We've been asked to bid for a framework contract with regional public works departments. They want a drone that washes façades, roofs and solar arrays, and sprays trees and plots with the same machine. Expect about 300 a year. It's a mid-priced product: the tender scores price, but also repair, so their own workshops must be able to replace single parts with ordinary metric tools. They already own chargers for 14-cell, 51.8 V lithium packs, and want to keep them.

It has to lift 30 kg of payload, with room for at least 26 litres of liquid, and hover for 7 minutes fully loaded. The pump should give 10 litres a minute at 20 bar. The jets must start at least 0.4 m ahead of the rotors, or the downwash tears them up and the pilot has to fly too close to the wall. The pilot needs a forward view, centimetre positioning, and warning of walls ahead and ground below. It works outdoors in rain and its own spray, and it'll be landed hard with a full tank now and then.

Crews of two carry it onto roofs, so keep it under 42 kg with the battery in and no liquid. Ready to fly, nozzles included, it must fit a marked pad 3.2 m long and 2.7 m wide, and stand no higher than 0.9 m so that people can fill it from the ground. The liquid container and the battery must come out by hand, without tools. So must the rotors and whatever carries them fold, because it travels in a van.

**Design reasoning**

**What the load asks of the rotors**

I budget 36 kg with the battery, so 66 kg at take-off, or 647 N. Six rotors carry 108 N each in hover. With 796 mm propellers the discs add up to 2.99 m², and the ideal hover power is 647 × √(647 / (2 × 1.2 × 2.99)) = 6.1 kW. I allow 9.8 kW from the battery, an overall efficiency of 63 %. The chargers fix the pack at 14 cells. At 30 Ah, using four fifths of it, 1,243 Wh / 9.8 kW gives 7.6 minutes.

Four larger rotors would save two drives. Over the same disc area each would take 47 A in hover and about 100 A at 1.66 times hover thrust, too much for a 90 A plug. With six it is 32 A and 68 A. That peak is where a 3.5 kW motor runs out: (3,500 / 1,633)^⅔ = 1.66, or 180 N a rotor. I size the arms for that. Hover should need just under 5 N m at some 2,900 rpm, still to be tested; the motors are rated for 5 N m and peak at 10. They drive the hubs directly.

A regular hexagon is the obvious layout. But it leaves only about 20 mm between the discs at each side, just where someone must step in to lift the tank. I put four rotors on long arms at 59° to the centre line, and one each at nose and tail on short arms. That opens 470 mm between the side discs. Neighbouring discs clear by about 18 mm in plan, which is tight: how far arms and hinges can give must be worked out before release. The side motors are canted 7° about their arms. Their sideways thrust adds 13 N m of yaw each, against less than 5 N m from rotor drag, for under 1 % of lift. The flight controller needs its own mixer for this layout.

**A frame with a hole in it**

The liquid has to sit near the middle, so that emptying it hardly shifts the balance fore and aft. A fixed tank would be lighter, but the crew must be able to take it out. So the frame is a rectangle of aluminium box tube, 25.4 × 44.45 mm, on four milled corner blocks, and a 29-litre tank drops in between the side beams with 5 mm to spare each side. Its shoulders rest on four pads. A key on each beam holds it fore and aft, and a spring bolt under each beam holds it down. The battery drops into guides just behind, under a leaf-spring latch, onto a 600 A plug; six drives at 68 A draw about 410 A, and even at the 90 A that their own plugs allow, 540 A.

The tank is rotationally moulded HDPE. Blow moulding is quicker, but its tooling is hard to justify for 300 a year. The process asks for generous radii and an even wall, here 2.8 mm. The outlet carries a 0.5 mm strainer and a dry-break coupling, so the tank comes out full.

**Arms that fold and don't rattle**

At 180 N, a long arm puts 180 × 0.705 = 127 N m on its hinge. Its 40 × 36 mm carbon tube sees about 51 MPa where it leaves the socket. A lever latch is quick, but it pulls at one side, while the load reverses between flight and landing. I use a union nut instead. It slides over the joint, screws onto the fixed half, and its 30° cone, which bears all round, pulls the two faces together. The 127 N m over a 50 mm face is about 2.5 kN at the edge. Even on a quarter of the M52 × 1.5 thread, 8 mm long, that is some 16 MPa of shear, and 6061-T6 yields in shear near 140. Whether a hand can tighten the nut enough to keep the faces shut is still to be worked out. The price is six turns per arm. Forks and tongues are turned from 7075, the nuts from 6061.

The long arms fold in along the beams. They would collide there, so the front hinge pins lean 9.5° and the rear ones 6°, and the arms lie one above the other in clips. A folded short arm passes no beam that could carry a clip, and loose it could swing at whoever carries the machine. So each has a hook-and-loop strap, 16 × 450 mm, wound round its tube in flight. For carrying, the strap is looped round tube and stub, on the far sides of the two cross bolts, whose heads keep it from slipping to the hinge. The loop takes about 340 mm, and 10 mm of slack in it lets the arm open by 6°. The leads run inside the tubes and through the hinges, with slack laid in waves in the long tubes. The plugs at the controllers are small enough to be drawn through.

**Getting the jets out in front**

Nozzles under the rotors would be simpler, but would spray into the downwash. Two 22 mm carbon lances, clamped to the landing legs, put the tips 497 mm ahead of the front disc. Each jet pushes back with only 0.083 kg/s × 63 m/s = 5 N. A knock is worse: 50 N sideways at the tip gives 66 N m at the front clamp, or 142 MPa in the tube. Roll-wrapped carbon with most fibres lengthwise stands 400 MPa or more, so the order must name that lay-up.

The pump does 333 W of hydraulic work with a 500 W motor. It stands low at the rear on rubber mounts, where it partly offsets the lances. Each 6 mm hose loses about half a bar.

**Landing**

I take 3 g with a full tank, or 486 N a foot. Each skid is one hoop of 19.05 × 1.6 mm tube. The foot stands 115 mm inside the lower bend, so the bend sees 56 N m and about 160 MPa, under the 240 MPa yield of 6061-T6. Moulded tees join the hoops to four crossbars, which also carry the radars, camera and pump.

**Making and servicing it**

Parts with a constant section are sawn from extrusions: motor mounts, root clamps, bar clamps and lance collars. Decks and brackets are laser-cut and folded. The covers are moulded in ASA, for sunlight. Vacuum forming has cheaper tools, but it thins the wall at the antenna turrets and screw wells, and every opening must then be trimmed. Small structural mouldings are glass-filled nylon, except the springy arm clips, which are TPU. Motors, controllers, blades, pump, battery, sensors and carbon tubes are bought.

The avionics sit under a gasketed lid of their own beneath the front cover, with leads entering through sealing grommets. The cover is a rain shell that also carries the two positioning antennas, and it can come off in the field.

Assembly starts with the frame, boards and lower housings. Then come the arms, landing gear, sensors and pump, the lid and covers, the tank, and the lances with their hoses. Propellers and battery go on last. A motor and its controller lift off together once four screws under the mount and one in the controller's strap are out, and the strap is slid back along the tube; the controller's plugs then pull off from below.

**Check against the brief**

- Payload 30 kg: met on peak thrust, at 1.6 to 1.66 times hover for 38.5 to 36 kg dry. Hover takes the motors to about their lasting 5 N m, so a lasting lift isn't shown: their heat is to be tested, and larger motors fitted if it is too much. Volume: met, 29 litres for the 26 asked.
- Hover 7 minutes: 7.6 calculated at 36 kg, less about 0.2 for pumping. It rests on 63 % efficiency; to be tested.
- 10 litres a minute at 20 bar: met by the pump's rating.
- Jets 0.4 m ahead: met, 497 mm.
- Spraying trees and plots: not shown. The only tips are washing fans that point forward; spray tips, and a way to aim them down, must still be chosen.
- Under 42 kg: expected, at 36 to 38.5 kg; to be weighed. The upper figure would leave the hover at about 7.0 minutes, with no margin, and the stronger hoops that hard landings need would take it below 7. If so, it needs a larger pack: a tenth more charge adds about 1 kg and gives back half a minute, but the motors' heat must then be tested at that weight.
- Pad and height: met, 2.82 × 2.40 m open on 3.2 × 2.7 m, and 782 mm to the cap's vent, under 0.9 m.
- Existing chargers: met on voltage and cell count; they need a lead that fits the pack's plug.
- Tank and battery out by hand: met; spring bolts, coupling and battery latch open without tools.
- Folding by hand: met for arms and blades, with clips for the long arms and straps for the short ones. The lances don't fold and still reach 1.66 m ahead of the middle. Fit in the van is to be tested, once the buyer gives its size.
- View, positioning and warnings: fitted, with a camera, an RTK receiver with two antennas, and forward and downward radars; to be tested.
- Rain and spray: to be tested.
- Hard landings: missed. The hoop holds at 3 g spread over four feet. On two it would see about 320 MPa and yield, and on one, at 224 N m, even a solid bar of that diameter would see 330 MPa. So it needs a larger tube, still to be sized for one foot, with sockets, tees and clamps to fit; the added mass shortens the hover. A landing on one foot is to be tested.
- Workshop repair: met for parts that screw on, missed for a broken arm tube, which takes its hinge with it. The buyer must be asked whether the two may count as one part; if not, the tubes must be clamped, not bonded. Most parts come off with metric tools. So do tank pads, keys and spring bolts: blind rivets would have to be drilled out, so M4 screws in rivet nuts hold them. Arm tubes are bonded into their hinges, so a broken one needs a new tongue too, and each of the six is drilled for its own place. Spare tubes therefore come bonded into complete hinges that screw on, one kind for each place, the short ones with their stub tubes and sockets.
- Price: not costed; that must be done before the bid.

Two more things need watching in flight: the tank has no baffles, so slosh must be tested, and there is no wired stop button. A radio command disarms the motors, and pulling the battery cuts everything. But someone has to step in between the discs, so a switch on a lance, ahead of them, must be wired to hold the motors off whatever the radio sends. The flight controller must heed it only before they start, so that a cable fault, or a knock on the switch from a wall or branch, can't stop them in flight; that is to be tested with the cable cut. The way of its lead is still to be worked out, with a plug where the lance comes off: both grommets in the front deck are full.

**Thin legs, no switch, no spray tips**

The model that follows still lacks the stronger hoops, the lance switch, and spray tips that can be aimed down. All three hold up its release.

design.py (build123d, millimetres) builds the pieces and their assembly, and ends with product, the parts list, where each made piece names the folder of its shop programs. Its other words: bodies: what moves as one, the first standing still; joins: how the copies of a body hold; joints: a tree, each at 0 in the pose drawn; stops: copies that meet at the end of a range; cables: drawn only; order: each copy with the way it comes from, and how far; show: about six seconds of the product at work; limbs: a latch, tab or flap that bends as part of its piece; carries: the load of its use; yearly: how many are made in a year; spec: the ratings, loads, sizes and flows of such a product; drives: what moves each axis; tools: tool points with their payload; balances: it walks, flies, swims or balances. Part 1 of 5:

FILE: design.py
"""Six-rotor washing and spraying drone: folding arms, drop-in tank and battery, pump and two lances."""

from collections import defaultdict, namedtuple
from functools import cache
from math import acos, asin, atan, atan2, ceil, cos, degrees, hypot, pi, radians, sin, tan

from build123d import *


# The nose points to -x. Sizes of what stands at both ends or on both sides are given for +x and +y.
DRAFT = 1  # of moulded walls, degrees
LEAD_IN = 0.5
WALL = 2.5  # of covers and housings
SHEET, BEND_R = 1.9, 2  # aluminium sheet and its inner bend radius
PITCH = {3: 0.5, 4: 0.7, 5: 0.8, 6: 1}
CLEAR = {3: 3.4, 4: 4.5, 5: 5.5, 6: 6.6}
TAPPING_PILOT, TAPPING_CLEAR = 2.8, 3.8  # for thread-forming screws of 3.5
RIVET_HOLE, CLINCH_HOLE, WASHER_M4_T = 6.1, 5.4, 0.8  # for rivet nuts M4, and self-clinching nuts M4
NUT_RIM, PAD_SCREW_Z = (9.6, 1.2), 12  # pockets over the rivet nuts' rims; the pads' screws sit above the leads in the beams
CORD, GLAND_DEPTH, GLAND_W = 2, 1.7, 2.7  # O-rings, squeezed 15 % in grooves that they fill to 68 %
G18, G18_PITCH = 9.728, 0.907  # G1/8 pipe thread, ISO 228
G14, G14_PITCH = 13.157, 1.337  # G1/4 pipe thread, ISO 228
G12, G12_PITCH = 20.955, 1.814  # G1/2 pipe thread, ISO 228
GASKET_T, GASKET_SET = 5, 3.4  # soft closed-cell EPDM foam, squeezed by a third

# Frame: 1 x 1.75 inch box tube on four corner blocks
BEAM_W, BEAM_H, BEAM_WALL = 25.4, 44.45, 1.6
BEAM_Y, BEAM_Z, BEAM_END = 148, 548.5, 186
CROSS_X, CROSS_END = 259, 108
BEAM_TOP, BEAM_LOW = BEAM_Z + BEAM_H / 2, BEAM_Z - BEAM_H / 2
BEAM_OUT, BEAM_IN = BEAM_Y + BEAM_W / 2, BEAM_Y - BEAM_W / 2
CROSS_OUT = CROSS_X + BEAM_W / 2
BLOCK_H, TANG_W, BLOCK_R = 41.1, 22, 8
BLOCK_LOW = BEAM_Z - BLOCK_H / 2
SIDE_TANG_END, CROSS_TANG_END = 120, 56
BLOCK_OUTER = [(196, BEAM_Y + TANG_W / 2), (230, 180), (240, 180), (296, 146), (CROSS_X + TANG_W / 2, 111)]
BLOCK_INNER = [(CROSS_X - TANG_W / 2, 120), (195, 120), (193, BEAM_Y - TANG_W / 2)]
BLOCK_WINDOWS = [[(228, 148), (264, 126), (279, 151), (243, 173)], [(216, 125), (254, 125), (216, 148)]]
BLOCK_WINDOW_R = 5.2
SIDE_BOLTS, CROSS_BOLTS = (127, 176), (66, 98)
CLIP_X, CLIP_SCREWS = 152, (-11.5, 11.5)
BEAM_CABLE_X, BEAM_SLOT, CROSS_CABLE_D = 97, (38, 16), 20
PAD_X, PAD_T, PAD_L, PAD_BAND, PAD_WALL, PAD_WEDGE, PAD_HOOK, PAD_BEVEL = (-88, 98), 5.3, 44, 22, 4, 6, 2.5, 30
TANK_KEY_X, TANK_KEY, TANK_KEY_FLANK, KEY_RIVETS, KEY_SINK = 15, (46, 19.05, 12.7), 15, (-8, 8), 12
PLUNGER_DROP, PLUNGER_D, PLUNGER_KNOB, PLUNGER_RIVETS = 9, 16, (16, 16), (-16, 16)  # the spring bolt under each beam
PLUNGER_PIN, PLUNGER_REACH, PLUNGER_STROKE = 8, 19, 12
SEAT_Z = BEAM_TOP + PAD_T  # where the tank's shoulder rests

# Decks, with the sills that show beside the tank and battery
DECK_TOP = BEAM_TOP + SHEET
DECK_HALF, DECK_END, DECK_TIP, DECK_KNEE = 161, 348, 95, (250, 150)
SILL_END, SILL_H = 194, 29
FRONT_DECK_START, REAR_DECK_START = 142, 136
BAY_HALF, BAY_END = 119, 246
HANGERS = [(x, y) for x in (295, 340) for y in (-40, 40)]
HANGER_L, SPACER_L = 45, 6
DECK_CABLE, DECK_CABLE_D, DECK_CABLE_RING = (233, 74), 20, 4.8  # six leads stand in a ring round a seventh
FRONT_POSTS = [(-172, 120, 120), (-300, 85, 65)]  # x, y and length
REAR_POSTS = [(178, 127, 75), (262, 134, HANGER_L)]

# The sealed lid over the avionics and the nose board, drawn like the front deck
LID_ROOM, LID_H, LID_WALL, LID_FLANGE, LID_R = [(167, 104), (222, 104), (300, 54), (350, 54)], 60, 2, 7, 6
LID_BROW, LID_LEAN, LID_EAR, DECK_BEAK = 17, 43, 13, (358, 66)
LID_SCREWS = [(x, side * y) for x, y in ((155.4, 45), (188, 115.6), (283, 78.7), (338, 65.6)) for side in (-1, 1)]
LID_CABLE_D = 6.5
LID_VENT_X, LID_VENT_HOLE, LID_VENT = 194, 20, (30, 0.3)

# Arms. A hinge is drawn along z, its faces meet at z = 0, and it folds toward +x about a pin along y.
Arm = namedtuple("Arm", "tube length fold head head_l socket socket_l sleeve thread lap travel pin offset ear tongue step corner bore")
LONG = Arm(tube=40, length=705, fold=121, head=50, head_l=27, socket=46, socket_l=96, sleeve=58, thread=52, lap=29, travel=53, pin=6, offset=16, ear=15, tongue=6.5, step=17, corner=5.2, bore=20)
SHORT = Arm(tube=30, length=300, fold=100, head=38, head_l=19, socket=34, socket_l=76, sleeve=44, thread=40, lap=22, travel=36, pin=4, offset=12, ear=10, tongue=5, step=10, corner=3.6, bore=16)
TUBE_WALL, BOND, FINE_PITCH = 2, 0.1, 1.5
THREAD_L, SLEEVE_GAP, SLEEVE_PLAY, KNUCKLE_PLAY, PIN_PLAY, CROSS_BOLT_HOLE = 8, 2, 0.2, 0.1, 0.03, 4.1
SLEEVE_TURNS = ceil(THREAD_L / FINE_PITCH)
LIP_L, LIP_ANGLE, BORE_FLARE = 4, 30, 2  # the sleeve's cone, and the flare that the leads bend over
KEY_HOLE, KEY_LAND, KEY_BEARING, STUB_KEY = 4.1, (6, 8), -30, 38  # the tips of M4 screws clock forks, stubs and motor mounts
WINDOW, TRIM_T, TRIM_LIP = (42, 18), 1, 2  # for the leads, in the arm tubes
SPIGOT_END, SPIGOT_BORE = 75, 32
STUB_SEAT, STUB_SOCKET_END, STUB_BOLT = 27, 69, 59
MOUNT_TOP = 23  # from a tube's axis to the flange of its clamp
ARM_ROOT, ARM_ANGLE, CANT = (280, 194, BLOCK_LOW - MOUNT_TOP), 59, 7
FRONT_LEAN, REAR_LEAN, NOSE_LEAN = 9.5, 6, 25  # of the hinge pins, so that the folded arms pass each other
CENTRE_ROOT, CENTRE_Z = 464, 546
ROOT_L, ROOT_AT, ROOT_FLANGE, ROOT_WALL, ROOT_TAP = 42, 52, 9, 4.5, 13
ROOT_SCREWS, ROOT_PINCH = [(along, across) for along in (-12, 12) for across in (-29.5, 29.5)], (-13, 0, 13)
FLANGE_W, FLANGE_T, BOSS_D, BOSS_END = 72, 6.5, 36, 48  # of the stub socket
FLANGE_BOLTS = [(y, z) for y in (-28, 28) for z in (-13, 13)]
CRUSH_D, CRUSH_HOLE, CRUSH_L = 7.9, 8.1, BEAM_W - BEAM_WALL  # sleeves on the flange's bolts
CLIP_STRUT_W, CLIP_BASE, CLIP_BITE, CLIP_PLAY = 12, (36, 38, 7), 4.5, 1.5
CLIP_JAWS = {1: (13, 7.5), -1: (22, 6.5)}  # width and wall; the rear arms' are narrow, to leave their screws free
CLIP_STRUTS = {1: [(15, 135), (-15, 225)], -1: [(15, 115), (-15, 180)]}  # where each leaves the foot, and its bearing on the jaw

# Drives. Drawn with the tube's axis along x, outward, and the motor's axis along z.
MOUNT_L, MOUNT_W, MOUNT_FLANGE, MOUNT_WALL = 84, 70, 4, 3
LUG_W, LUG_H, LUG_SCREW, SLIT = 16, 12.5, 7.5, 2
MOUNT_SCREWS = (-30, -10, 10, 30)
ESC_Z, MOTOR_LIFT = MOUNT_TOP + SHEET, 4  # the motor stands on spacers, and draws its cooling air from under its base
MOTOR_Z, MOTOR_D, MOTOR_H, MOTOR_BASE_D, MOTOR_BASE_T = ESC_Z + MOTOR_LIFT, 90, 45, 80, 7
MOTOR_HOLES = [(x, y) for x in (-19.6, 19.6) for y in (-29, 29)]  # on a 70 mm circle
STATOR_D, STATOR_H, STATOR_Z, STATOR_BORE, SLOTS, AIR_GAP = 81, 22, 10, 32, 24, 0.4
SHAFT_D, BEARING_D, BEARING_W, BEARING_Z = 12, 24, 6, (2, 31)  # bearings 6901
PILOT_D, PILOT_H, HUB_SCREW_R = 16, 3, 16
ESC, ESC_END, ESC_SCREWS, ESC_CABLE = (114, 44, 24), -172, [(x, y) for x in (-66, -148) for y in (-16, 16)], -124
# Sealed plugs under the controller, each of its own diameter, and small enough to pass hinges and grommets: x, y and diameter
ESC_PLUGS = {"Plus plug": (ESC_CABLE, 4.5, 8), "Minus plug": (ESC_CABLE, -4.5, 7), "Signal plug": (ESC_CABLE - 11, 0, 6), "Lamp plug": (ESC_CABLE + 11, 0, 5)}
ESC_PLUG_L, BOOT_GRIP = 16, 0.2
STRAP_L, STRAP_WALL, STRAP_PLAY = 12, 3, 0.4
ARM_STRAP_T, ARM_STRAP_W, ARM_STRAP_AT = 1.2, 16, 86
ARM_STRAP_PITCH, ARM_STRAP_TURNS = 1.4, 4  # as wound round a short arm's tube in flight
LAMP_D, LAMP_L, LAMP_PLUG = 45, 14, 12
LENS_R, LENSES = 4, [(0, 1, 11), (8, 6, 11), (14.6, 12, 10.7)]  # one over each diode: radius of the ring, count and height
WHIP_AT, WHIP_D, WHIP_L = -152, 7, 94
HUB_Z, HUB_T, HUB_R, HUB_END_R, HUB_WAIST = MOTOR_Z + MOTOR_H, 8, 22, 9, 12
PIVOT_R, PIVOT_D, PIVOT_BORE, PIVOT_L, BLADE_FOLD, BLADE_PARK = 38, 10, 6.1, 13, (-118, 121), 116
PARKED = {"front": -94, "rear": -79, "nose": 240, "tail": 180}  # how far each rotor is turned for folding
PROP_CAP_T, WASHER_T, WAVE_GAP = 3.04, 2, 0.8
BLADE_T = PIVOT_L - WASHER_T - WAVE_GAP
BLADE_EYE = 12
AEROFOIL = [(0.5, 0), (0.44, 0.28), (0.22, 0.5), (-0.1, 0.44), (-0.36, 0.22), (-0.5, 0)]  # shares of chord and thickness
# radius, chord, pitch angle, thickness, and the middle of the chord ahead of and above the pivot
BLADE = [(46, 19, 0, 9, 0, 0), (75, 29, 11, 8, -2, 0), (104, 49, 19, 7, -6, -2), (133, 60, 20, 6.2, -9, -3), (162, 62, 18, 5.7, -10, -3), (191, 59, 16, 5.2, -9, -3), (220, 55, 14, 4.6, -8, -3),
         (249, 50, 13, 4.1, -7, -3), (278, 45, 11, 3.6, -6, -3), (307, 41, 10, 3.2, -5, -3), (336, 36, 9, 2.8, -4, -3), (367, 30, 8, 2.4, -4, -5), (398, 14, 8, 1.4, -10, -7)]

# Landing gear: 3/4 inch tube
LEG_D, LEG_WALL, LEG_R = 19.05, 1.6, 55
LEG_X, LEG_Y, LEG_TOP, LEG_KNEE = 202, 133, 523, 478
SKID_Y, SKID_Z, SKID_END = 219, 16.5, 385
HUMP_Z, HUMP_FOOT, HUMP_TOP = 120, 156, 92
SOCKET_D, SOCKET_L, SOCKET_SPIGOT, SOCKET_SPIGOT_L, SOCKET_BOLT_Z = 25, 35, 14, 8, 511
FOOT_X, FOOT_L, FOOT_BORE, FOOT_GROOVES = 245, 38, 18.5, (-9, 0, 9)
CROSSBARS = [(-1, 357), (-1, 200), (1, 357), (1, 122)]  # end of the aircraft and height
TEE_R, TEE_HALF, TEE_BRANCH, TEE_BOSS, TEE_OFFSET, TEE_SEAT, TEE_NUT_H = 12.8, 21, 34, 9, 14.5, 5, 11
PEG_AT, PEG_D, PEG_L, PEG_HOLE = 26, 4.4, 2.5, 4.8  # pegs in the tees keep the crossbars from turning
BAR_W, BAR_H, BAR_L, BAR_SCREW, BAR_WEB, BAR_SINK, CLAMP_GAP = 38, 16, 20, 14, 3.2, 10, 0.4

# Lances and nozzle heads. A head is drawn along -x from its rear end, with y up.
LANCE_D, LANCE_BORE, LANCE_END, LANCE_OFFSET, LANCE_CLAMP_Z = 22, 19, 358, 54, 157
COLLAR_L, COLLAR_FOOT, COLLAR_TAP, COLLAR_SCREWS = 28, 10, 11, (-7, 7)
LANCE_CAP_L, LANCE_CAP_WALL, LANCE_CAP_BORE = 13, 1.5, 21.4
HEAD_X, HEAD_GRIP = -1354, 62
CAGE_RINGS, CAGE_R, CAGE_REAR_R, RING_H, RING_W = (-11, -60, -78, -117, -143, -179), 25, 23, 3, 4
CAGE_NOSE = [(-184, 25), (-196, 22.5), (-208, 15.5), (-215, 13), (-216, 0)]
CAGE_ROOM = [(2, 0), (2, 11), (-3.5, 11), (-4.5, 20), (-55, 20), (-56, 11), (-59, 11), (-60, 22), (-183, 22), (-184.5, 8), (-187.5, 8), (-188.5, 20.5), (-195, 19.5), (-206, 13), (-210.5, 11), (-211, 8), (-218, 8), (-218, 0)]
CAGE_WINDOWS, WINDOW_HALF = [(-62.5, -75.5), (-80.5, -114.5), (-119.5, -140.5), (-145.5, -176.5)], 15.5
HOOD, HOOD_HALF, HOOD_R = [(-88, 12), (-96, 30), (-124, 35), (-152, 53), (-212, 53), (-234, 25), (-204, 25), (-192, 12)], 17, 8
GABLE, GABLE_RIM = [(-174, 21), (-154, 38), (-124, 21)], (4, 2)  # a vent in each side of the hood, under a raised rim
CAGE_SCREWS, CAGE_SEAT, CAGE_PILOT_L = [(-33, 16.5), (-33, -16.5), (-185, 40), (-194, -14.5)], 4, 13
HOLDER = [(7, -183), (8, -184), (8, -188.6), (9.5, -188.6), (9.5, -210.3), (8, -210.3), (8, -228), (12.5, -228), (13.5, -229), (13.5, -238), (11, -240), (11, -271), (12, -272), (12, -277), (11, -278)]  # radius, place
HOLDER_BORE, TIP_DRILL, PORT_L, TIP_L = 8.8, 11.8, 10, 27
HOSE, SUCTION_HOSE = (11, 6), (14, 10)  # outside and bore
HOSE_LOOP = (492, 120, 190)
BAND_AT, BAND_W = 10, 7  # hose clamps, from the hose's end

# Tank; it holds 29 litres
TANK_WALL, TANK_FLOOR, TANK_BAND = 2.8, 205, 240
TANK_X, TANK_HALF, TANK_R, TANK_EDGE, TANK_BLEND, MOUTH_R = (-105, 127), 130, 13, 7, 3, 4
PANEL_X, GROOVE_X, GROOVE_DEPTH, CORNER_DEPTH, END_PANEL_HALF = (-62, 74), (-20, 25), 6, (4, 14), 45  # the end panels have no groove, which would hold the mould
NECK_X, NECK_D, NECK_TOP, NECK_BORE = -39, 126, 762, 106
# Facets of tank and covers: a point, the bearing that the facet looks to, and its lean from upright
SHOULDER = [((0, 0, SEAT_Z), 0, -90), ((0, 150, SEAT_Z), 90, -41), ((0, 178, 608), 90, 17), ((-111, 0, SEAT_Z), 180, -42), ((-142, 0, 610), 180, 1), ((116, 0, SEAT_Z), 0, -45), ((TANK_X[1] + 1, 0, 610), 0, 1), ((-142, 0, 699), 0, 81.5)]
TANK_FLARE = [((0, 0, SEAT_Z - 45), 0, -90), ((0, TANK_HALF + 2, SEAT_Z), 90, -45), ((TANK_X[0] - 2, 0, SEAT_Z), 180, -45), ((110, 0, SEAT_Z), 0, -45), ((0, 0, SEAT_Z + 6), 0, 90)]
BAND_SLOPES = [((TANK_X[0] - 1, 0, TANK_BAND), 180, 45), ((TANK_X[1] + 1, 0, TANK_BAND), 0, 45), ((0, TANK_HALF + 1, TANK_BAND), 90, 45)]
PLATEAU = [((0, 0, 650), 0, -90), ((0, 106, 680), 90, 40), ((-125, 0, 690), 180, 30), ((84, 0, 683), 0, 40), ((-125, 0, 702), 0, 85)]
HAND_HOLD, HAND_HOLD_Y = [(-44, 565), (52, 565), (68, 603), (-58, 603)], 155
TANK_FEET, TANK_FOOT, TANK_FOOT_H, TANK_FOOT_T = [(x, y) for x in (-72, 92) for y in (-97, 97)], (34, 41), 50, 4
OUTLET_X, OUTLET_D, OUTLET_DROP, OUTLET_FLANGE, OUTLET_THREAD_L, OUTLET_SEAL = 10, 21.5, 28, 36, 12, (2.5, 2)  # the washer is squeezed from one to the other
KEY_NOTCH_Y, KEY_NOTCH_H, KEY_NOTCH_R, KEY_PLAY = 131, 17, 4, 0.8
POCKET, POCKET_Y = [(TANK_KEY_X + x, z) for x, z in ((-11, 512), (11, 512), (11, 540), (-11, 540))], 113  # for the spring bolts
CAP_R, CAP_H, CAP_WALL, CAP_GRIP_R, CAP_GRIPS = 70, 22, 3, 74, 8
BAYONET, LEDGE_R, LEDGE_H, LEDGE_FROM, CAP_TURN = (18, 3.4, 3.6), 63.8, 3, 66, 40  # two lugs on the neck turn over two ledges in the cap
GASKET_D, GASKET_BORE, VENT_X, VENT_D = 120, 102, -15, 12
CAP_Z = NECK_TOP + GASKET_SET + CAP_WALL - CAP_H

# Covers and lower housings
SKIRT_Z, FLOOR_Z = 538, BEAM_TOP - HANGER_L
FRONT_COVER = [((0, 0, SKIRT_Z), 0, -90), ((0, 184, 618), 90, 1.5), ((0, 184, 618), 90, 19), ((-248, 184, 618), 127, 29), ((-360, 120, 580), 174, 43), ((0, 140, 704), 90, 88.5), ((-146, 0, 608), 0, 1)]
FRONT_RIM = [(-420, 560), (-248, 618), (-202, SKIRT_Z)]  # where the cover meets the nose housing
FRONT_NOTCH = [(-198, 512), (-191, 602), (-120, 606), (-120, 512)]
TURRET, TURRET_D, TURRET_TOP, TURRET_BLEND, ANTENNA, ANTENNA_STUD = (-242, 146), 45, 709, 3, (24, 32), 10
NOSE_HOUSING = [((0, 0, FLOOR_Z - WALL), 0, -90), ((0, 184.5, 618), 90, -1), ((-248, 184.5, 618), 120.5, -1), ((-360, 120, 580), 175.5, -2)]
REAR_COVER = [((0, 0, SKIRT_Z), 0, -90), ((0, 188, SKIRT_Z), 90, 5), ((0, 153, 659), 90, 29), ((356, 120, SKIRT_Z), 56, 3), ((356, 120, SKIRT_Z), 6, 2), ((0, 0, 659), 0, 90), ((175, 0, 659), 0, 70.5), ((255, 178, 621), 50, 60), ((131, 0, 600), 180, 1)]
REAR_NOTCH, NOTCH_R = [(199, 517), (195, 601), (100, 601), (100, 517)], 12
WELL_HALF, WELL_END, WELL_Z = 109, 303, 600
BAY = [(100, WELL_HALF - 1), (245, WELL_HALF - 1), (245, 58), (238.5, 54)]  # open for the battery; behind it a shelf roofs the power board
APRON_HALF, APRON_LOW, PLUG_SEAT = 104, DECK_TOP + 1.4, WELL_Z - WALL - GASKET_SET
REAR_BUMP = [((0, 0, 590), 0, -90), ((0, 14, 622), 90, 40), ((311, 0, 622), 180, 15), ((318, 0, 622), 0, 42), ((0, 0, 622), 0, 90)]
TAIL_HOUSING = [((0, 0, FLOOR_Z - WALL), 0, -90), ((0, 184, SKIRT_Z), 90, -1), ((352, 118, SKIRT_Z), 56, -1), ((352, 118, SKIRT_Z), 6, -1)]
TAIL_RIM = 544
ROOT_WINDOW = [(CROSS_OUT + 2, 0), (CROSS_OUT + 2, 108), (333, 207), (150, 207), (150, 0)]  # in the housings' floors, round the arm roots
SCREW_WELL_D, STUB_SLOT = 10, 34

# Battery, 14 cells
VOLTS = 51.8
BATTERY_X, BATTERY_HALF, BATTERY_LOW, BATTERY_TOP, BATTERY_HEAD = (140, 236), 97, 362, 622, 106
BATTERY_NOSE, BATTERY_NOSE_Z = (301, 50), (604, BATTERY_TOP)
HANDLE_X, HANDLE, HANDLE_ROOM = 189, (26, 150, 18), (66, 116, 32)  # over the pack's centre of mass
RIB, RIB_TIP, BATTERY_SEAT, BATTERY_LEAD, BATTERY_LEAD_ANGLE = 19, 60, (176, 212), 7, 20
RAIL, RAIL_WALL, RAIL_SEAT, RAIL_PLAY = (37, 38, 27.3), 3.5, 20.5, 0.3
GUIDE_HALF, GUIDE_MOUTH, GUIDE_FLARE = 30, 47, 7
RAIL_TOP = BEAM_Z + RAIL_SEAT - (BEAM_IN - BATTERY_HEAD - RAIL[2]) * tan(radians(DRAFT))
LATCH_X, LATCH_Y, LATCH_W, LATCH_T, LATCH_R, LATCH_H, LATCH_HEEL = 237.7, sum(CROSS_BOLTS) / 2, 44, 0.76, 3.1, 53, 8
LATCH_TAB, LATCH_FLARE, LATCH_OPEN = 14, 25, 8
CATCH, CATCH_TOP, CATCH_HOOK, CATCH_PLAY = (5, 16, 14), 612, 0.8, 0.8  # the wedge on the pack's back, hooked so that a jolt draws the latch in

# Boards and avionics
BOARD_X, BOARD_Z = 317.5, DECK_TOP + SPACER_L
POWER_BOARD, POWER_BOARD_SHIFT, NOSE_BOARD = (74, 140, 2), -6, (58, 96, 1.6)
PLUG_X, PLUG, PLUG_PIN_D, PLUG_PITCH, PLUG_GAP, PLUG_FLANGE = 286, (22, 52), 2.6, 4, 1.5, 5  # the battery rests on its rails, that far above the plug's body
PLUG_BLADE, PLUG_BLADES = (3, 16, 15), [(x, side * PLUG[1] / 4) for side in (-1, 1) for x in (-5, 5)]
PLUG_PINS = [(PLUG_PITCH * (i - 1.5), side * PLUG[1] / 4 + PLUG_PITCH * (k - 1.5)) for side in (-1, 1) for i in range(4) for k in range(4)]
XT = namedtuple("XT", "width height length depth grip pins pitch hole")  # the pins stand that far behind the mouth
XT90, XT30 = XT(20.9, 10.4, 27, 10, 16, 24.6, 10.9, 3.8), XT(10.2, 5.2, 9.2, 6, 9, 13.1, 5, 1.9)
XT90_X, XT90_MOUTH, XT30_Y, XT30_MOUTH = (287, 311, 335), 76, 36, 274
POWER_BOARD_TOP, NOSE_BOARD_TOP, HEADER_H = BOARD_Z + POWER_BOARD[2], BOARD_Z + NOSE_BOARD[2], 6
HEADERS = {  # of the nose board, from its middle
    "front left": (11, -30), "rear left": (11, -21), "nose": (11, -12), "tail": (11, 3), "rear right": (11, 12), "front right": (11, 21), "pump": (11, 33),
    "Power module": (22, -27), "Radio": (22, -18), "Flight controller": (22, 0), "CAN hub": (22, 20), "supply": (-4, -36),
}
PORTS, PORT_PITCH, PORT_DEPTH, RTK_PORTS = 6, 8.5, 4, (2, 4)
AVIONICS = {  # size and place on the front deck
    "Flight controller": ((46, 72, 18), (-194, 0)),
    "Radio": ((50, 56, 22), (-194, -72)),
    "RTK receiver": ((50, 56, 18), (-194, 72)),
    "Power module": ((38, 54, 14), (-242, -32)),
    "CAN hub": ((38, 54, 14), (-242, 32)),
}

# Sensors on the front crossbars
RADAR, RADAR_AT, RADAR_TILT, RADAR_SCREWS = (20, 100, 60), (-44, 42), 10, (-18, 18)  # it looks up by the pitch of forward flight
CHEEK = [(21, 10), (-8, 84), (-74, 68), (-52, 14), (-44, 10)]
HEIGHT_RADAR, CAMERA = (70, 64, 18), (24, 26, 24)

# Pump and its box, drawn from the top of the rear crossbar's clamps
BOX, BOX_DROP, BOX_CHAMFER, BOX_LIP, BOX_RIB_Z = (64, 194, 168), 6, 11, (1.2, 3), 68
CRADLE_W, CRADLE_H, CRADLE_NOTCH, CRADLE_NOTCH_Z, CRADLE_NOTCH_R, CRADLE_CLAMP_Y = 130, 98, 80, 26, 8, 25
BOX_SCREWS = [(y, z) for y in (-54, 54) for z in (20, 88)]
BUFFER, BUFFER_TAP, BUFFERS = 15, 4, [(x, y) for x in (-34, 34) for y in (-46, 46)]
PUMP_Z, PUMP_FOOT, PUMP_CAN, PUMP_HEAD = SHEET + BUFFER, (84, 108, 4), (76, 46), (100, 76, 62)
INLET_Z, OUTLETS_Z, OUTLETS_Y = 90, 66, 15
PUMP_CABLE, PUMP_CABLE_D = (24, 44), 12  # y and z

# Where leads are tied down
TIE_W, TIE_T, TIE_LEAD, TIE_SPREAD = 4.8, 1.3, 4, 19  # round a leg and its leads, with room for two thick ones that many degrees apart
TIES = [(1, 1, 255, -TIE_SPREAD), (1, 1, 305, -TIE_SPREAD), (-1, 1, 255, 0), (-1, 1, 305, 0), (-1, -1, 410, 55)]  # end, side, height and turn about the leg
LEAD_CLAMP, LEAD_CLAMP_AT, LEAD_CLAMP_BASE = (8, 24, 12), (251, 119), 10  # its window, and its place on the rear deck
HARNESS_CLAMP = (8, 16, 17)  # under each side beam

LOW = (Align.CENTER, Align.CENTER, Align.MIN)
HIGH = (Align.CENTER, Align.CENTER, Align.MAX)
SIDES = (-1, 1)


# Shared sketches and features


def outline(points, radius=0, plane=Plane.XY):
    """A polygon with rounded corners."""
    area = sum(a[0] * b[1] - b[0] * a[1] for a, b in zip(points, [*points[1:], points[0]]))
    with BuildSketch(plane) as sketch:
        Polygon(*(points if area > 0 else points[::-1]), align=None)
        if radius:
            fillet(sketch.vertices(), radius)
    return sketch.sketch


def turned(points):
    """The half section of a round piece, as (radius, z)."""
    return outline(points, plane=Plane.XZ)


def both_sides(points):
    """An outline from its half on +y."""
    return [*points, *((x, -y) for x, y in points[::-1] if y)]


def faceted(facets, inset=0):
    """A body that is symmetric about y = 0, cut from a block facet by facet."""
    with BuildPart() as body:
        with Locations((0, 0, BEAM_Z)):
            Box(1000, 600, 800)
        for (x, y, z), bearing, lean in facets:
            for side in SIDES if bearing % 180 else (1,):
                normal = Vector(1, 0, 0).rotate(Axis.Y, -lean).rotate(Axis.Z, side * bearing)
                split(bisect_by=Plane((x, side * y, z), z_dir=normal).offset(-inset), keep=Keep.BOTTOM)
    return body.part


def channel(half, height):
    """The section of a sheet with both edges bent up, across y."""
    with BuildSketch(Plane.YZ) as section:
        with Locations((0, height)):
            RectangleRounded(2 * half, 2 * height, BEND_R + SHEET)
            RectangleRounded(2 * (half - SHEET), 2 * (height - SHEET), BEND_R, mode=Mode.SUBTRACT)
        split(bisect_by=Plane.XZ.offset(-height), keep=Keep.TOP)
    return section.sketch


def slope(rise, angle=DRAFT):
    return rise * tan(radians(angle))


def drafted_hole(d, depth):
    """A moulded hole from z = 0 up, of that diameter halfway."""
    grown = slope(depth / 2, DRAFT * 0.6)
    Cone(d / 2 + grown, d / 2 - grown, depth, align=LOW, mode=Mode.SUBTRACT)


def along(points, radius):
    """A path of straights and bends."""
    with BuildLine() as path:
        FilletPolyline(*points, radius=radius)
    return path.wire()


def ring_on(path, outside, bore):
    """The section of a tube at the start of its path."""
    with BuildSketch(Plane(path @ 0, z_dir=path % 0)) as section:
        Circle(outside / 2)
        Circle(bore / 2, mode=Mode.SUBTRACT)
    return section.sketch


# Places that follow from the sizes


def hinge_frame(origin, way, fold, roll):
    """z along the arm, x toward the side that it folds to, rolled about the arm."""
    return Plane(origin, x_dir=fold.rotate(Axis((0, 0, 0), way), roll), z_dir=way).location


def long_hinge(end, side):
    way = Vector(end * cos(radians(ARM_ANGLE)), side * sin(radians(ARM_ANGLE)), 0)
    fold = Vector(-end * sin(radians(ARM_ANGLE)), side * cos(radians(ARM_ANGLE)), 0)
    return hinge_frame((end * ARM_ROOT[0], side * ARM_ROOT[1], ARM_ROOT[2]), way, fold, side * (FRONT_LEAN if end < 0 else REAR_LEAN))


def short_hinge(end):
    return hinge_frame((end * CENTRE_ROOT, 0, CENTRE_Z), Vector(end, 0, 0), Vector(0, end, 0), -NOSE_LEAN if end < 0 else 0)


def stub_frame(end):
    return short_hinge(end) * Pos(0, 0, -STUB_SEAT) * Rot(180, 0, 90 - 90 * end)


def spot(frame, x=0, y=0, z=0):
    return (frame * Pos(x, y, z)).position


def heading(frame, x=0, y=0, z=0):
    return spot(frame, x, y, z) - frame.position


def bearing_in(frame, way):
    """The angle of a direction about the frame's z."""
    return degrees(atan2(way.dot(heading(frame, y=1)), way.dot(heading(frame, x=1))))


def radial(bearing, z):
    """A plane on the z axis that looks outward, with its x along the axis."""
    return Plane((0, 0, z), x_dir=(0, 0, 1), z_dir=Vector(1, 0, 0).rotate(Axis.Z, bearing))


def root_frame(hinge):
    """Of a root clamp. The front ones are turned end for end, so that each corner has a key hole of its own in the fork."""
    way = heading(hinge, z=1)
    return Plane(spot(hinge, z=-ROOT_AT), x_dir=way if way.X > 0 else -way, z_dir=(0, 0, 1)).location


def stowed(end):
    """Where the folded arm of that end passes its clip: out from the beam's face, and up from its middle."""
    folded = long_hinge(end, 1) * Pos(LONG.offset, 0, 0) * Rot(0, LONG.fold, 0) * Pos(-LONG.offset, 0, 0)
    way = heading(folded, z=1)
    at = folded.position + way * ((-end * CLIP_X - folded.position.X) / way.X)
    return at.Y - BEAM_OUT, at.Z - BEAM_Z


def on_leg(end, side, z):
    """The point of a leg's axis at that height."""
    part = (LEG_KNEE - z) / (LEG_KNEE - SKID_Z)
    return Vector(end * (LEG_X + (SKID_END - LEG_X) * part), side * (LEG_Y + (SKID_Y - LEG_Y) * part), z)


def port(name, k):
    size, (x, y) = AVIONICS[name]
    return Vector(x, y + (k - (PORTS - 1) / 2) * PORT_PITCH, DECK_TOP + size[2] - PORT_DEPTH)


def in_deck_grommet(side, k):
    return Vector(DECK_CABLE_RING if k else 0, 0).rotate(Axis.Z, side * 60 * k)


def up_leg(end, side):
    return (on_leg(end, side, LEG_KNEE) - on_leg(end, side, SKID_Z)).normalized()


TEE_ANGLE = degrees(acos(-up_leg(1, 1).Y))
SPLAY = degrees(atan((SKID_Y - LEG_Y) / (LEG_KNEE - SKID_Z)))
LANCE_Y = on_leg(1, 1, LANCE_CLAMP_Z).Y + LANCE_OFFSET * cos(radians(SPLAY))
LANCE_Z = LANCE_CLAMP_Z + LANCE_OFFSET * sin(radians(SPLAY))
ROOT_FRAME = Pos(ARM_ROOT[0], ARM_ROOT[1]) * Rot(0, 0, ARM_ANGLE) * Pos(-ROOT_AT, 0)
ROOT_HOLES = [tuple(spot(ROOT_FRAME, x, y))[:2] for x, y in ROOT_SCREWS]
ROOT_KEY = Rot(KEY_BEARING - 90, 0, 0) * Pos(0, 0, LONG.tube / 2 + KEY_LAND[0])
FORK_KEYS = [bearing_in(hinge, heading(root_frame(hinge) * ROOT_KEY, z=1)) for hinge in (long_hinge(end, side) for end in SIDES for side in SIDES)]
TANG_HOLES = [(x, BEAM_Y) for x in SIDE_BOLTS] + [(CROSS_X, y) for y in CROSS_BOLTS]
STUB_DROP = CENTRE_Z - BEAM_Z
SOCKET_KEY = Pos(0, STUB_DROP + BOSS_D / 2, STUB_KEY) * Rot(-90, 0, 0)
STUB_L = CENTRE_ROOT - STUB_SEAT - CROSS_OUT - FLANGE_T
PUMP_BAR = on_leg(1, 0, CROSSBARS[3][1])
CRADLE_AT = PUMP_BAR + Vector(0, 0, BAR_H)
CRADLE_HALF = BOX[0] - WALL


# Frame


def box_section(plane):
    with BuildSketch(plane) as section:
        Rectangle(BEAM_W, BEAM_H)
        Rectangle(BEAM_W - 2 * BEAM_WALL, BEAM_H - 2 * BEAM_WALL, mode=Mode.SUBTRACT)
    return section.sketch


def make_side_beam():
    """Along x. The leads enter and leave by two slots in its underside, out of the tank's way."""
    with BuildPart() as beam:
        extrude(box_section(Plane.YZ), BEAM_END, both=True)
        with Locations(*[(end * x, 0) for end in SIDES for x in SIDE_BOLTS]):
            Hole(CLEAR[5] / 2)
        for rivets, wall in ((KEY_RIVETS, LOW), (PLUNGER_RIVETS, HIGH)):
            with Locations(*[(TANK_KEY_X + x, 0) for x in rivets]):
                Cylinder(RIVET_HOLE / 2, BEAM_H, align=wall, mode=Mode.SUBTRACT)
        with Locations(Plane.XZ):
            with Locations(*[(end * CLIP_X + x, 0) for end in SIDES for x in CLIP_SCREWS]):
                Hole(CLEAR[4] / 2)
            with Locations(*[(x, PAD_SCREW_Z) for x in PAD_X]):
                Hole(RIVET_HOLE / 2)
        with BuildSketch():
            with Locations(*[(end * BEAM_CABLE_X, 0) for end in SIDES]):
                SlotOverall(*BEAM_SLOT)
        extrude(amount=-BEAM_H, mode=Mode.SUBTRACT)
    return beam.part


def make_cross_beam():
    """Along y, with the short arm on its +x face."""
    with BuildPart() as beam:
        extrude(box_section(Plane.XZ), CROSS_END, both=True)
        with Locations(*[(0, side * y) for side in SIDES for y in CROSS_BOLTS]):
            Hole(CLEAR[5] / 2)
        Cylinder(CROSS_CABLE_D / 2, BEAM_H, align=LOW, mode=Mode.SUBTRACT)  # cable way
        with Locations(Plane.YZ):
            with Locations(*FLANGE_BOLTS):
                Hole(CLEAR[5] / 2)
                Cylinder(CRUSH_HOLE / 2, BEAM_W, align=HIGH, mode=Mode.SUBTRACT)
            with Locations((0, STUB_DROP)):
                Hole(CROSS_CABLE_D / 2)
    return beam.part


def make_crush_sleeve():
    """Goes in through the cross beam's inner wall, and takes its bolt's pull to the outer one"""
    with BuildPart() as sleeve:
        Cylinder(CRUSH_D / 2, CRUSH_L, align=LOW)
        Hole(CLEAR[5] / 2)
    return sleeve.part


def block_outline():
    half = TANG_W / 2
    with BuildSketch() as plan:
        add(outline([(SIDE_TANG_END, BEAM_Y - half), (SIDE_TANG_END, BEAM_Y + half), *BLOCK_OUTER, (CROSS_X + half, CROSS_TANG_END), (CROSS_X - half, CROSS_TANG_END), *BLOCK_INNER], BLOCK_R))
    return plan.sketch


def make_corner_block():
    """Joins two beams, and carries a long arm and a leg. Both faces are alike, so that it serves all four corners"""
    with BuildPart() as block:
        extrude(block_outline(), BLOCK_H / 2, both=True)
        for window in BLOCK_WINDOWS:
            extrude(outline(window, BLOCK_WINDOW_R), BLOCK_H, both=True, mode=Mode.SUBTRACT)
        with Locations(*TANG_HOLES):
            Hole(CLEAR[5] / 2)
        with Locations(*ROOT_HOLES):
            Hole((5 - PITCH[5]) / 2)
        with Locations((LEG_X, LEG_Y)):
            Hole(CLEAR[6] / 2)
        for face in SIDES:
            with Locations(*[(x, y, face * (BLOCK_H - ROOT_TAP) / 2) for x, y in ROOT_HOLES]):
                Cylinder(5 / 2, ROOT_TAP, mode=Mode.SUBTRACT)  # M5
            with Locations((LEG_X, LEG_Y, face * (BLOCK_H - SOCKET_SPIGOT_L) / 2)):
                Cylinder(SOCKET_SPIGOT / 2, SOCKET_SPIGOT_L, mode=Mode.SUBTRACT)
        with Locations(Plane.XZ.offset(-BEAM_Y)):
            with Locations(*[(CLIP_X + x, 0) for x in CLIP_SCREWS]):
                Cylinder(4 / 2, BEAM_W, mode=Mode.SUBTRACT)  # M4, for an arm clip and a battery rail
    return block.part


def deck_plan(start, half):
    """Half of a deck's outline, out to the sill's edge at half."""
    flat = DECK_HALF - SHEET - BEND_R
    return [(start, half), (SILL_END, half), (SILL_END, flat), DECK_KNEE, (DECK_END, DECK_TIP)]


def deck_holes(posts):
    """(x, y, diameter)"""
    bolts = [(x, side * y, CLEAR[5]) for x, y in TANG_HOLES[1:] for side in SIDES]
    return bolts + [(x, y, CLEAR[4]) for x, y in HANGERS] + [(abs(x), side * y, CLEAR[4]) for x, y, _ in posts for side in SIDES]


FRONT_DECK_HOLES = deck_holes(FRONT_POSTS) + [(DECK_CABLE[0], side * DECK_CABLE[1], DECK_CABLE_D) for side in SIDES] + [(x, y, CLINCH_HOLE) for x, y in LID_SCREWS]
REAR_DECK_HOLES = deck_holes(REAR_POSTS) + [(CROSS_X, 0, CROSS_CABLE_D)]
BATTERY_BAY = [(BAY_END, BAY_HALF), (REAR_DECK_START, BAY_HALF)]


def deck(plan, holes):
    with BuildPart() as sheet:
        extrude(channel(DECK_HALF, SILL_H), max(x for x, _ in plan))
        extrude(outline(both_sides(plan)), SILL_H, mode=Mode.INTERSECT)
        for x, y, d in holes:
            with Locations((x, y)):
                Hole(d / 2)
    return sheet.part


def make_front_deck():
    return deck([*deck_plan(FRONT_DECK_START, DECK_HALF), DECK_BEAK], FRONT_DECK_HOLES)


def make_rear_deck():
    return deck(BATTERY_BAY + deck_plan(REAR_DECK_START, DECK_HALF), REAR_DECK_HOLES)


def clamp_section(tube, wall, flange):
    """An extruded tube clamp: a ring with a flange above and a lug below."""
    ring = tube / 2 + wall
    with BuildSketch(Plane.YZ) as section:
        Circle(ring)
        with Locations((0, MOUNT_TOP)):
            Rectangle(MOUNT_W, flange, align=(Align.CENTER, Align.MAX))
            Rectangle(1.4 * ring, MOUNT_TOP, align=(Align.CENTER, Align.MAX))
        Rectangle(LUG_W, tube / 2 + LUG_H, align=(Align.CENTER, Align.MAX))
        split(bisect_by=Plane.XZ.offset(-MOUNT_TOP), keep=Keep.TOP)
        fillet(section.vertices(), 1)
        Circle(tube / 2, mode=Mode.SUBTRACT)
    return section.sketch


def slit_collar(section, length, screws, screw_z):
    """A length of profile, slit through its lug, with M4 screws across the slit from -y."""
    with BuildPart() as collar:
        extrude(section, length / 2, both=True)
        Box(length, SLIT, 2 * abs(screw_z), align=HIGH if screw_z < 0 else LOW, mode=Mode.SUBTRACT)
        with Locations(Plane.XZ):
            with Locations(*[(x, screw_z) for x in screws]):
                Cylinder(4 / 2, LUG_W, mode=Mode.SUBTRACT)
                Cylinder(CLEAR[4] / 2, LUG_W, align=LOW, mode=Mode.SUBTRACT)
    return collar.part


def root_clamp_section():
    with BuildSketch(Plane.YZ) as section:
        add(Plane.YZ.to_local_coords(clamp_section(LONG.tube, ROOT_WALL, ROOT_FLANGE)))
        with Locations(Rot(0, 0, KEY_BEARING) * Pos(LONG.tube / 2 + KEY_LAND[0], 0)):
            RectangleRounded(ROOT_WALL, KEY_LAND[1], 0.8, align=(Align.MAX, Align.CENTER))
    return section.sketch


def make_root_clamp():
    """Hangs under a corner block, and grips the spigot of a long arm's fork. Its key screw sets the hinge's lean, and keeps the spigot in."""
    with BuildPart() as clamp:
        add(slit_collar(root_clamp_section(), ROOT_L, ROOT_PINCH, -LONG.tube / 2 - LUG_SCREW))
        with Locations(*ROOT_SCREWS):
            Hole(CLEAR[5] / 2)
        with Locations(ROOT_KEY):
            Cylinder(4 / 2, 2 * KEY_LAND[0], align=HIGH, mode=Mode.SUBTRACT)  # M4
    return clamp.part


def flange_outline():
    with BuildSketch() as plan:
        RectangleRounded(FLANGE_W, BEAM_H - 1, 6)
    return plan.sketch


def make_stub_socket():
    """Along z from the cross beam's face, with y up"""
    with BuildPart() as socket:
        extrude(flange_outline(), FLANGE_T)
        with Locations(*FLANGE_BOLTS):
            Hole(CLEAR[5] / 2)
        with Locations((0, STUB_DROP)):
            Cylinder(BOSS_D / 2, BOSS_END, align=LOW)
            Hole(CROSS_CABLE_D / 2)
        with Locations((0, STUB_DROP, FLANGE_T)):
            Cylinder((SHORT.tube + BOND) / 2, BOSS_END, align=LOW, mode=Mode.SUBTRACT)
        chamfer(socket.faces().sort_by(Axis.Z)[-1].inner_wires()[0].edges(), LEAD_IN)
        with Locations(SOCKET_KEY):
            Cylinder(4 / 2, BOSS_D / 2, align=HIGH, mode=Mode.SUBTRACT)  # M4
    return socket.part


def tank_pad_moulding():
    """Drawn along z, the beam's direction, with x outward and y up. It hooks over the beam's outer side, and its wedge centres the tank."""
    inner, top, outer = -BEAM_W / 2 + 1, BEAM_H / 2, BEAM_W / 2
    toe = SHOULDER[1][0][1] - BEAM_Y + 1
    seat = [(inner, top), (inner, top + PAD_T), (toe, top + PAD_T), (toe + PAD_WEDGE, top + PAD_T + PAD_WEDGE), (toe + PAD_WEDGE + 3, top + PAD_T + PAD_WEDGE), (outer + 2, top)]
    band = [(outer, top + 3), (outer + PAD_WALL, top + 3), (outer + PAD_WALL, -top - PAD_WALL), (outer - PAD_HOOK, -top - PAD_WALL), (outer - PAD_HOOK, -top), (outer, -top)]
    with BuildPart() as pad:
        extrude(outline(seat), PAD_L / 2, both=True, taper=DRAFT * 0.6)
        extrude(outline(band), PAD_BAND / 2, both=True, taper=DRAFT * 0.6)
        with BuildSketch():
            with Locations((toe + PAD_WEDGE, top + PAD_T - 0.5)):
                Circle(2.2)
        extrude(amount=PAD_L / 2, both=True, taper=-DRAFT * 0.6, mode=Mode.SUBTRACT)
        for end in SIDES:
            split(bisect_by=Plane((0, top + 2, end * PAD_L / 2), z_dir=(0, slope(1, PAD_BEVEL), end)), keep=Keep.BOTTOM)
    return pad.part


def make_tank_pad():
    with BuildPart() as pad:
        add(tank_pad_moulding())
        with Locations(Plane.YZ.offset(BEAM_W / 2 - 1)):
            with Locations((PAD_SCREW_Z, 0)):
                Cylinder(CLEAR[4] / 2, 2 * PAD_WALL, align=LOW, mode=Mode.SUBTRACT)
                Cylinder(NUT_RIM[0] / 2, NUT_RIM[1] + 1, align=LOW, mode=Mode.SUBTRACT)
    return pad.part


def key_flanks(low, high, play=0):
    """The side view of a tank key between two heights above the beam."""
    half = [(TANK_KEY[0] / 2 + play - slope(z, TANK_KEY_FLANK), z) for z in (low, high)]
    return half + [(-x, z) for x, z in half[::-1]]


def make_tank_key():
    """Screwed on a side beam, it stands in a notch of the tank's shoulder, and holds the tank fore and aft."""
    with BuildPart() as key:
        extrude(outline(key_flanks(0, TANK_KEY[2]), plane=Plane.XZ), TANK_KEY[1] / 2, both=True)
        with Locations(*[(x, 0, TANK_KEY[2]) for x in KEY_RIVETS]):
            CounterBoreHole(CLEAR[4] / 2, KEY_SINK / 2, TANK_KEY[2] - PAD_WALL)
        with Locations(*[(x, 0) for x in KEY_RIVETS]):
            Cylinder(NUT_RIM[0] / 2, NUT_RIM[1], align=LOW, mode=Mode.SUBTRACT)
    return key.part


def rail_skin():
    """The foot, and the back plate that the cheeks and the seat stand on."""
    wide, end, edge = RIB / 2 + RAIL_PLAY + GUIDE_FLARE + RAIL_WALL, BATTERY_SEAT[1] - CLIP_X, 0.5
    back = [(-wide - edge, GUIDE_MOUTH + edge), (wide + edge, GUIDE_MOUTH + edge), (wide + edge, RAIL_SEAT + edge), (end + edge, RAIL_SEAT + edge)]
    with BuildPart() as skin:
        with BuildSketch():
            RectangleRounded(*RAIL[:2], 4)
        extrude(amount=RAIL[2], taper=-DRAFT)
        extrude(outline(both_sides(back), 1.5, Plane.XY.offset(RAIL[2])), -RAIL_WALL, taper=DRAFT)
    return skin.part


def make_battery_rail():
    """Along z from the beam's inner face. Flared cheeks catch the battery's rib, and the seat reaches past its centre of mass. Top and bottom are alike, so that it serves both sides"""
    groove, end = RIB / 2 + RAIL_PLAY, BATTERY_SEAT[1] - CLIP_X
    low, back = RAIL_SEAT - RAIL_WALL, groove + RAIL_WALL
    cheek = [(groove, low), (groove, GUIDE_HALF), (groove + GUIDE_FLARE, GUIDE_MOUTH), (back + GUIDE_FLARE, GUIDE_MOUTH), (back, GUIDE_HALF)]
    front, rear = [(-x, y) for x, y in [*cheek, (back, low)]], [*cheek, (back, RAIL_SEAT), (end, RAIL_SEAT), (end, low)]
    with BuildPart() as rail:
        add(rail_skin())
        with BuildSketch(Plane.XY.offset(RAIL_WALL)):
            RectangleRounded(RAIL[0] - 2 * RAIL_WALL + 1, RAIL[1] - 2 * RAIL_WALL + 1, 1)
        extrude(amount=RAIL[2], taper=-DRAFT, mode=Mode.SUBTRACT)
        for wall in (front, rear):
            for side in SIDES:
                extrude(outline([(x, side * y) for x, y in wall], 1, Plane.XY.offset(RAIL[2])), BEAM_IN - BATTERY_HALF - RAIL_PLAY - RAIL[2], taper=DRAFT)
        with Locations(*[(x, 0) for x in CLIP_SCREWS]):
            Hole(CLEAR[4] / 2)
    return rail.part


def latch_path():
    """The middle of the strip, from its heel behind the cross beam's bolts to its thumb tab."""
    knee = Vector(LATCH_X - CROSS_X, 0, LATCH_H)
    return along([(LATCH_HEEL, 0, LATCH_T / 2), (knee.X, 0, LATCH_T / 2), knee, knee + Vector(0, 0, LATCH_TAB).rotate(Axis.Y, LATCH_FLARE)], LATCH_R + LATCH_T / 2)


LATCH_WINDOW, LATCH_WINDOW_Z = (CATCH[2] + 2 * CATCH_PLAY, CATCH[1] + 4), CATCH_TOP - CATCH[2] / 2 - DECK_TOP


def make_battery_latch():
    """A leaf spring. The pack's wedge pushes it back and clicks into its window; a thumb frees it with about 15 N"""
    with BuildPart() as latch:
        with BuildSketch(Plane.YZ.offset(LATCH_HEEL)):
            Rectangle(LATCH_W, LATCH_T, align=(Align.CENTER, Align.MIN))
        sweep(path=latch_path())
        with BuildSketch(radial(180, LATCH_WINDOW_Z)):
            RectangleRounded(*LATCH_WINDOW, 1)
        extrude(amount=CROSS_X - BATTERY_X[1], mode=Mode.SUBTRACT)
        with Locations(*[(0, y - LATCH_Y) for y in CROSS_BOLTS]):
            Hole(CLEAR[5] / 2)
    return latch.part


def clip_moulding(end):
    """Drawn along z, the beam's direction, with x outward and y up. The jaws, in TPU of 72 Shore D, spring over the folded arm of that end, and let go at 50 N or more."""
    out, up = stowed(end)
    bore, (jaw_w, wall) = LONG.tube / 2 + CLIP_PLAY, CLIP_JAWS[end]
    x, lip, reach = out + CLIP_PLAY, LONG.tube / 2 - CLIP_BITE, bore + wall
    width, height, thick = CLIP_BASE
    with BuildPart() as clip:
        extrude(outline(both_sides([(0, height / 2), (thick, height / 2)])), width / 2, both=True, taper=DRAFT * 0.6)
        for root, bearing in CLIP_STRUTS[end]:
            start, tip = Vector(thick / 2, root), Vector(x, up) + Vector(bore + wall / 2, 0).rotate(Axis.Z, bearing)
            with BuildSketch():
                SlotCenterPoint((start + tip) / 2, tip, wall - 1)
            extrude(amount=CLIP_STRUT_W / 2, both=True, taper=DRAFT)
        with BuildSketch():
            with Locations((x, up)):
                Circle(reach)
        extrude(amount=jaw_w / 2, both=True, taper=DRAFT)
        with BuildSketch():
            with Locations((x, up)):
                Circle(bore)
            add(outline([(x + u, up + v) for u, v in both_sides([(0, lip), (17, lip), (reach, lip + 8)])]))
        extrude(amount=jaw_w, both=True, taper=-DRAFT, mode=Mode.SUBTRACT)
    return clip.part


def arm_clip(end):
    with BuildPart() as clip:
        add(clip_moulding(end))
        with Locations(*[Plane.YZ.location * Pos(0, z) for z in CLIP_SCREWS]):
            Cylinder(CLEAR[4] / 2, 3 * CLIP_BASE[2], mode=Mode.SUBTRACT)
    return clip.part


def make_upper_arm_clip():
    return arm_clip(1)


def make_lower_arm_clip():
    return arm_clip(-1)


# Folding joints


def knuckle_reach(arm):
    """How far the knuckles reach past the pin's axis."""
    return arm.pin / 2 + 3


def cross_bolt_at(arm):
    return arm.head_l + LIP_L + arm.travel + 4


def tube_seat(arm):
    return arm.step + 5


def drag_ring_at(arm):
    """Its groove is also the thread's relief."""
    return -arm.step - THREAD_L - GLAND_W / 2


def drag_groove_r(arm):
    return (arm.thread + SLEEVE_PLAY) / 2 - GLAND_DEPTH


def on_cone(arm, radius):
    """The point at that radius of the cone on which the sleeve bears."""
    return radius, arm.head_l + slope(arm.head / 2 - radius, 90 - LIP_ANGLE)

def fork_section(arm):
    """Outside and inside of the fixed half as (radius, z), from the knuckles' ends to the root."""
    reach, head, rim, back = knuckle_reach(arm), arm.head / 2, arm.thread / 2, -arm.lap - SLEEVE_GAP
    if arm == LONG:
        root, bore, end, floor = arm.tube / 2, SPIGOT_BORE / 2, -SPIGOT_END, -arm.step - 4
    else:
        root, bore, end, floor = arm.socket / 2, (arm.tube + BOND) / 2, -STUB_SOCKET_END, -STUB_SEAT
    outside = [(head - 0.5, reach), (head, reach - 0.5), (head, -arm.step), (rim, -arm.step - 1), (rim, back + 0.5), (rim - 0.5, back), (root, back), (root, end + 0.5), (root - 0.5, end)]
    return outside, [(arm.bore / 2 + BORE_FLARE, reach), (arm.bore / 2, reach - BORE_FLARE), (arm.bore / 2, floor + 1), (arm.bore / 2 + 1, floor), (bore, floor), (bore, end + 0.5), (bore + 0.5, end)]


def tongue_section(arm):
    """Outside and inside of the moving half as (radius, z), from the knuckle's end to the tube's mouth."""
    reach, head, socket, bore = knuckle_reach(arm), arm.head / 2, arm.socket / 2, (arm.tube + BOND) / 2
    outside = [(head - 0.5, -reach), (head, 0.5 - reach), on_cone(arm, head), on_cone(arm, socket), (socket, arm.socket_l - 0.5), (socket - 0.5, arm.socket_l)]
    return outside, [(arm.bore / 2 + BORE_FLARE, -reach), (arm.bore / 2, BORE_FLARE - reach), (arm.bore / 2, tube_seat(arm) - 1), (arm.bore / 2 + 1, tube_seat(arm)), (bore, tube_seat(arm)), (bore, arm.socket_l - 0.5), (bore + 0.5, arm.socket_l)]


def hinge_half(arm, fork):
    """A turned half, faced back to z = 0 and stepped on the folding side, all but its knuckles"""
    outside, inside = fork_section(arm) if fork else tongue_section(arm)
    reach, far, edge, toward = knuckle_reach(arm), arm.head, (arm.ear if fork else arm.tongue), (0, 0, 1 if fork else -1)
    with BuildPart() as half:
        revolve(turned(outside + inside[::-1]), Axis.Z)
        if fork:
            with BuildSketch(Plane.XZ):
                with Locations((drag_groove_r(arm), drag_ring_at(arm))):
                    Rectangle(2 * CORD, GLAND_W, align=(Align.MIN, Align.CENTER))
            revolve(axis=Axis.Z, mode=Mode.SUBTRACT)
        extrude(outline(both_sides([(-far, far), (arm.offset - reach, far)])), reach, dir=toward, mode=Mode.SUBTRACT)
        with BuildSketch(Plane.XY.offset(-arm.step if fork else arm.step)):
            for side in SIDES:
                add(outline([(0, side * edge), (far, side * edge), (far, side * far), (0, side * far)], arm.corner))
            if fork:
                Rectangle(far, 2 * (arm.tongue + KNUCKLE_PLAY), align=(Align.MIN, Align.CENTER))
        extrude(amount=arm.step + reach, dir=toward, mode=Mode.SUBTRACT)
        with Locations(Plane.XZ):
            with Locations((arm.offset, 0)):
                Hole((arm.pin + PIN_PLAY) / 2)
            if not fork or arm == SHORT:
                with Locations((0, -STUB_BOLT if fork else cross_bolt_at(arm))):
                    Hole(CROSS_BOLT_HOLE / 2)
        if fork and arm == LONG:
            with Locations(*[radial(bearing, -ROOT_AT) for bearing in FORK_KEYS]):
                Cylinder(KEY_HOLE / 2, arm.tube, align=LOW, mode=Mode.SUBTRACT)
    return half.part


def make_long_fork():
    return hinge_half(LONG, True)


def make_long_tongue():
    return hinge_half(LONG, False)


def make_short_fork():
    return hinge_half(SHORT, True)


def make_short_tongue():
    return hinge_half(SHORT, False)


def sleeve_section(arm):
    """Outside and inside as (radius, z), from the mouth over the thread to the cone."""
    mouth, end, outer = -arm.lap, arm.head_l + LIP_L, arm.sleeve / 2
    crest, seal, guide, lip = arm.thread / 2, (arm.thread + SLEEVE_PLAY) / 2, (arm.head + SLEEVE_PLAY) / 2, (arm.socket + SLEEVE_PLAY) / 2
    first, last = -arm.step - THREAD_L, -arm.step + 3 * FINE_PITCH
    outside = [(outer - 0.5, mouth), (outer, mouth + 0.5), (outer, end - 2), (outer - 2, end)]
    return outside, [(seal + 0.6, mouth), (seal, mouth + 1), (seal, first), (crest, first), (crest, last), (guide, last), on_cone(arm, guide), on_cone(arm, lip), (lip, end)]


def lock_sleeve(arm):
    """A knurled union nut, anodised and greased. Screwed onto the fork, its cone centres the tongue and draws the hinge's faces together, which leaves no play. An O-ring in the fork drags on it, so that it stays tight."""
    outside, inside = sleeve_section(arm)
    with BuildPart() as sleeve:
        revolve(turned(outside + inside[::-1]), Axis.Z)
    return sleeve.part


def make_long_lock_sleeve():
    return lock_sleeve(LONG)


def make_short_lock_sleeve():
    return lock_sleeve(SHORT)


# Drive mounts and propeller hubs


def mount_section(arm):
    return clamp_section(arm.tube, MOUNT_WALL, MOUNT_FLANGE)


def motor_mount(arm):
    with BuildPart() as mount:
        add(slit_collar(mount_section(arm), MOUNT_L, MOUNT_SCREWS, -arm.tube / 2 - LUG_SCREW))
        with Locations(*MOTOR_HOLES):
            Hole(CLEAR[4] / 2)
        Cylinder(4 / 2, MOUNT_TOP, align=LOW, mode=Mode.SUBTRACT)  # M4, for the key screw that sets the motor's cant
    return mount.part


def make_long_motor_mount():
    return motor_mount(LONG)


def make_short_motor_mount():
    return motor_mount(SHORT)


def make_controller_plate():
    """Lies under the motor, and carries the speed controller, whose heat it spreads."""
    with BuildPart() as plate:
        with BuildSketch() as plan:
            Circle(MOTOR_BASE_D / 2)
            Rectangle(-ESC_END - STRAP_L - 3, ESC[1], align=(Align.MAX, Align.CENTER))
            fillet(plan.vertices(), 4)
            with Locations((ESC_CABLE, 0)):
                SlotOverall(34, 18, mode=Mode.SUBTRACT)
            Circle(BEARING_D / 2, mode=Mode.SUBTRACT)
        extrude(amount=SHEET)
        with Locations(*MOTOR_HOLES):
            Hole(CLEAR[4] / 2)
        with Locations(*ESC_SCREWS):
            Hole(CLEAR[3] / 2)
    return plate.part


STRAP_TOP = ESC_Z + ESC[2] + STRAP_WALL


def strap_skin(arm):
    ring, half = arm.tube / 2 + STRAP_WALL, ESC[1] / 2 + STRAP_WALL
    with BuildPart() as skin:
        with BuildSketch() as plan:
            Circle(ring)
            add(outline([(-half, STRAP_TOP), (-half, ESC_Z - STRAP_WALL), (-ring / 2, 4), (ring / 2, 4), (half, ESC_Z - STRAP_WALL), (half, STRAP_TOP)], 3))
        extrude(plan.sketch, STRAP_L, taper=DRAFT * 0.6)
    return skin.part


def strap_moulding(arm):
    """Drawn along z, the tube's direction, with y up. It ties the controller's inner end to the tube."""
    grown, ring = slope(STRAP_L, DRAFT * 0.6), arm.tube / 2 + STRAP_WALL
    corner, foot = (ESC[1] / 2 - 0.5, ESC_Z - STRAP_WALL), (ring / 2 - STRAP_WALL, 4)
    with BuildSketch() as windows:
        add(outline([corner, (-corner[0], corner[1]), (-foot[0], foot[1]), foot]))
        Circle(ring, mode=Mode.SUBTRACT)
        fillet(windows.vertices(), 0.8)
    with BuildPart() as strap:
        add(strap_skin(arm))
        extrude(windows.sketch, STRAP_L, taper=DRAFT * 0.6, mode=Mode.SUBTRACT)
        with BuildSketch():
            Circle((arm.tube + STRAP_PLAY) / 2 + grown)
            with Locations((0, ESC_Z + ESC[2] / 2)):
                Rectangle(ESC[1] + 2 * grown, ESC[2] + 2 * grown)
        extrude(amount=STRAP_L, taper=DRAFT * 0.6, mode=Mode.SUBTRACT)
    return strap.part


def controller_strap(arm):
    with BuildPart() as strap:
        add(strap_moulding(arm))
        with Locations(Plane.XZ.offset(-STRAP_TOP)):
            with Locations((0, STRAP_L / 2)):
                Cylinder(CLEAR[3] / 2, 3 * STRAP_WALL, mode=Mode.SUBTRACT)
    return strap.part


def make_long_controller_strap():
    return controller_strap(LONG)


def make_short_controller_strap():
    return controller_strap(SHORT)


def three_arms(centre_r):
    with BuildSketch() as plan:
        Circle(centre_r)
        with PolarLocations(PIVOT_R / 2, 3):
            SlotCenterToCenter(PIVOT_R, 2 * HUB_END_R)
        fillet(plan.vertices().filter_by(lambda v: hypot(v.X, v.Y) < centre_r + 1), 7)
    return plan.sketch
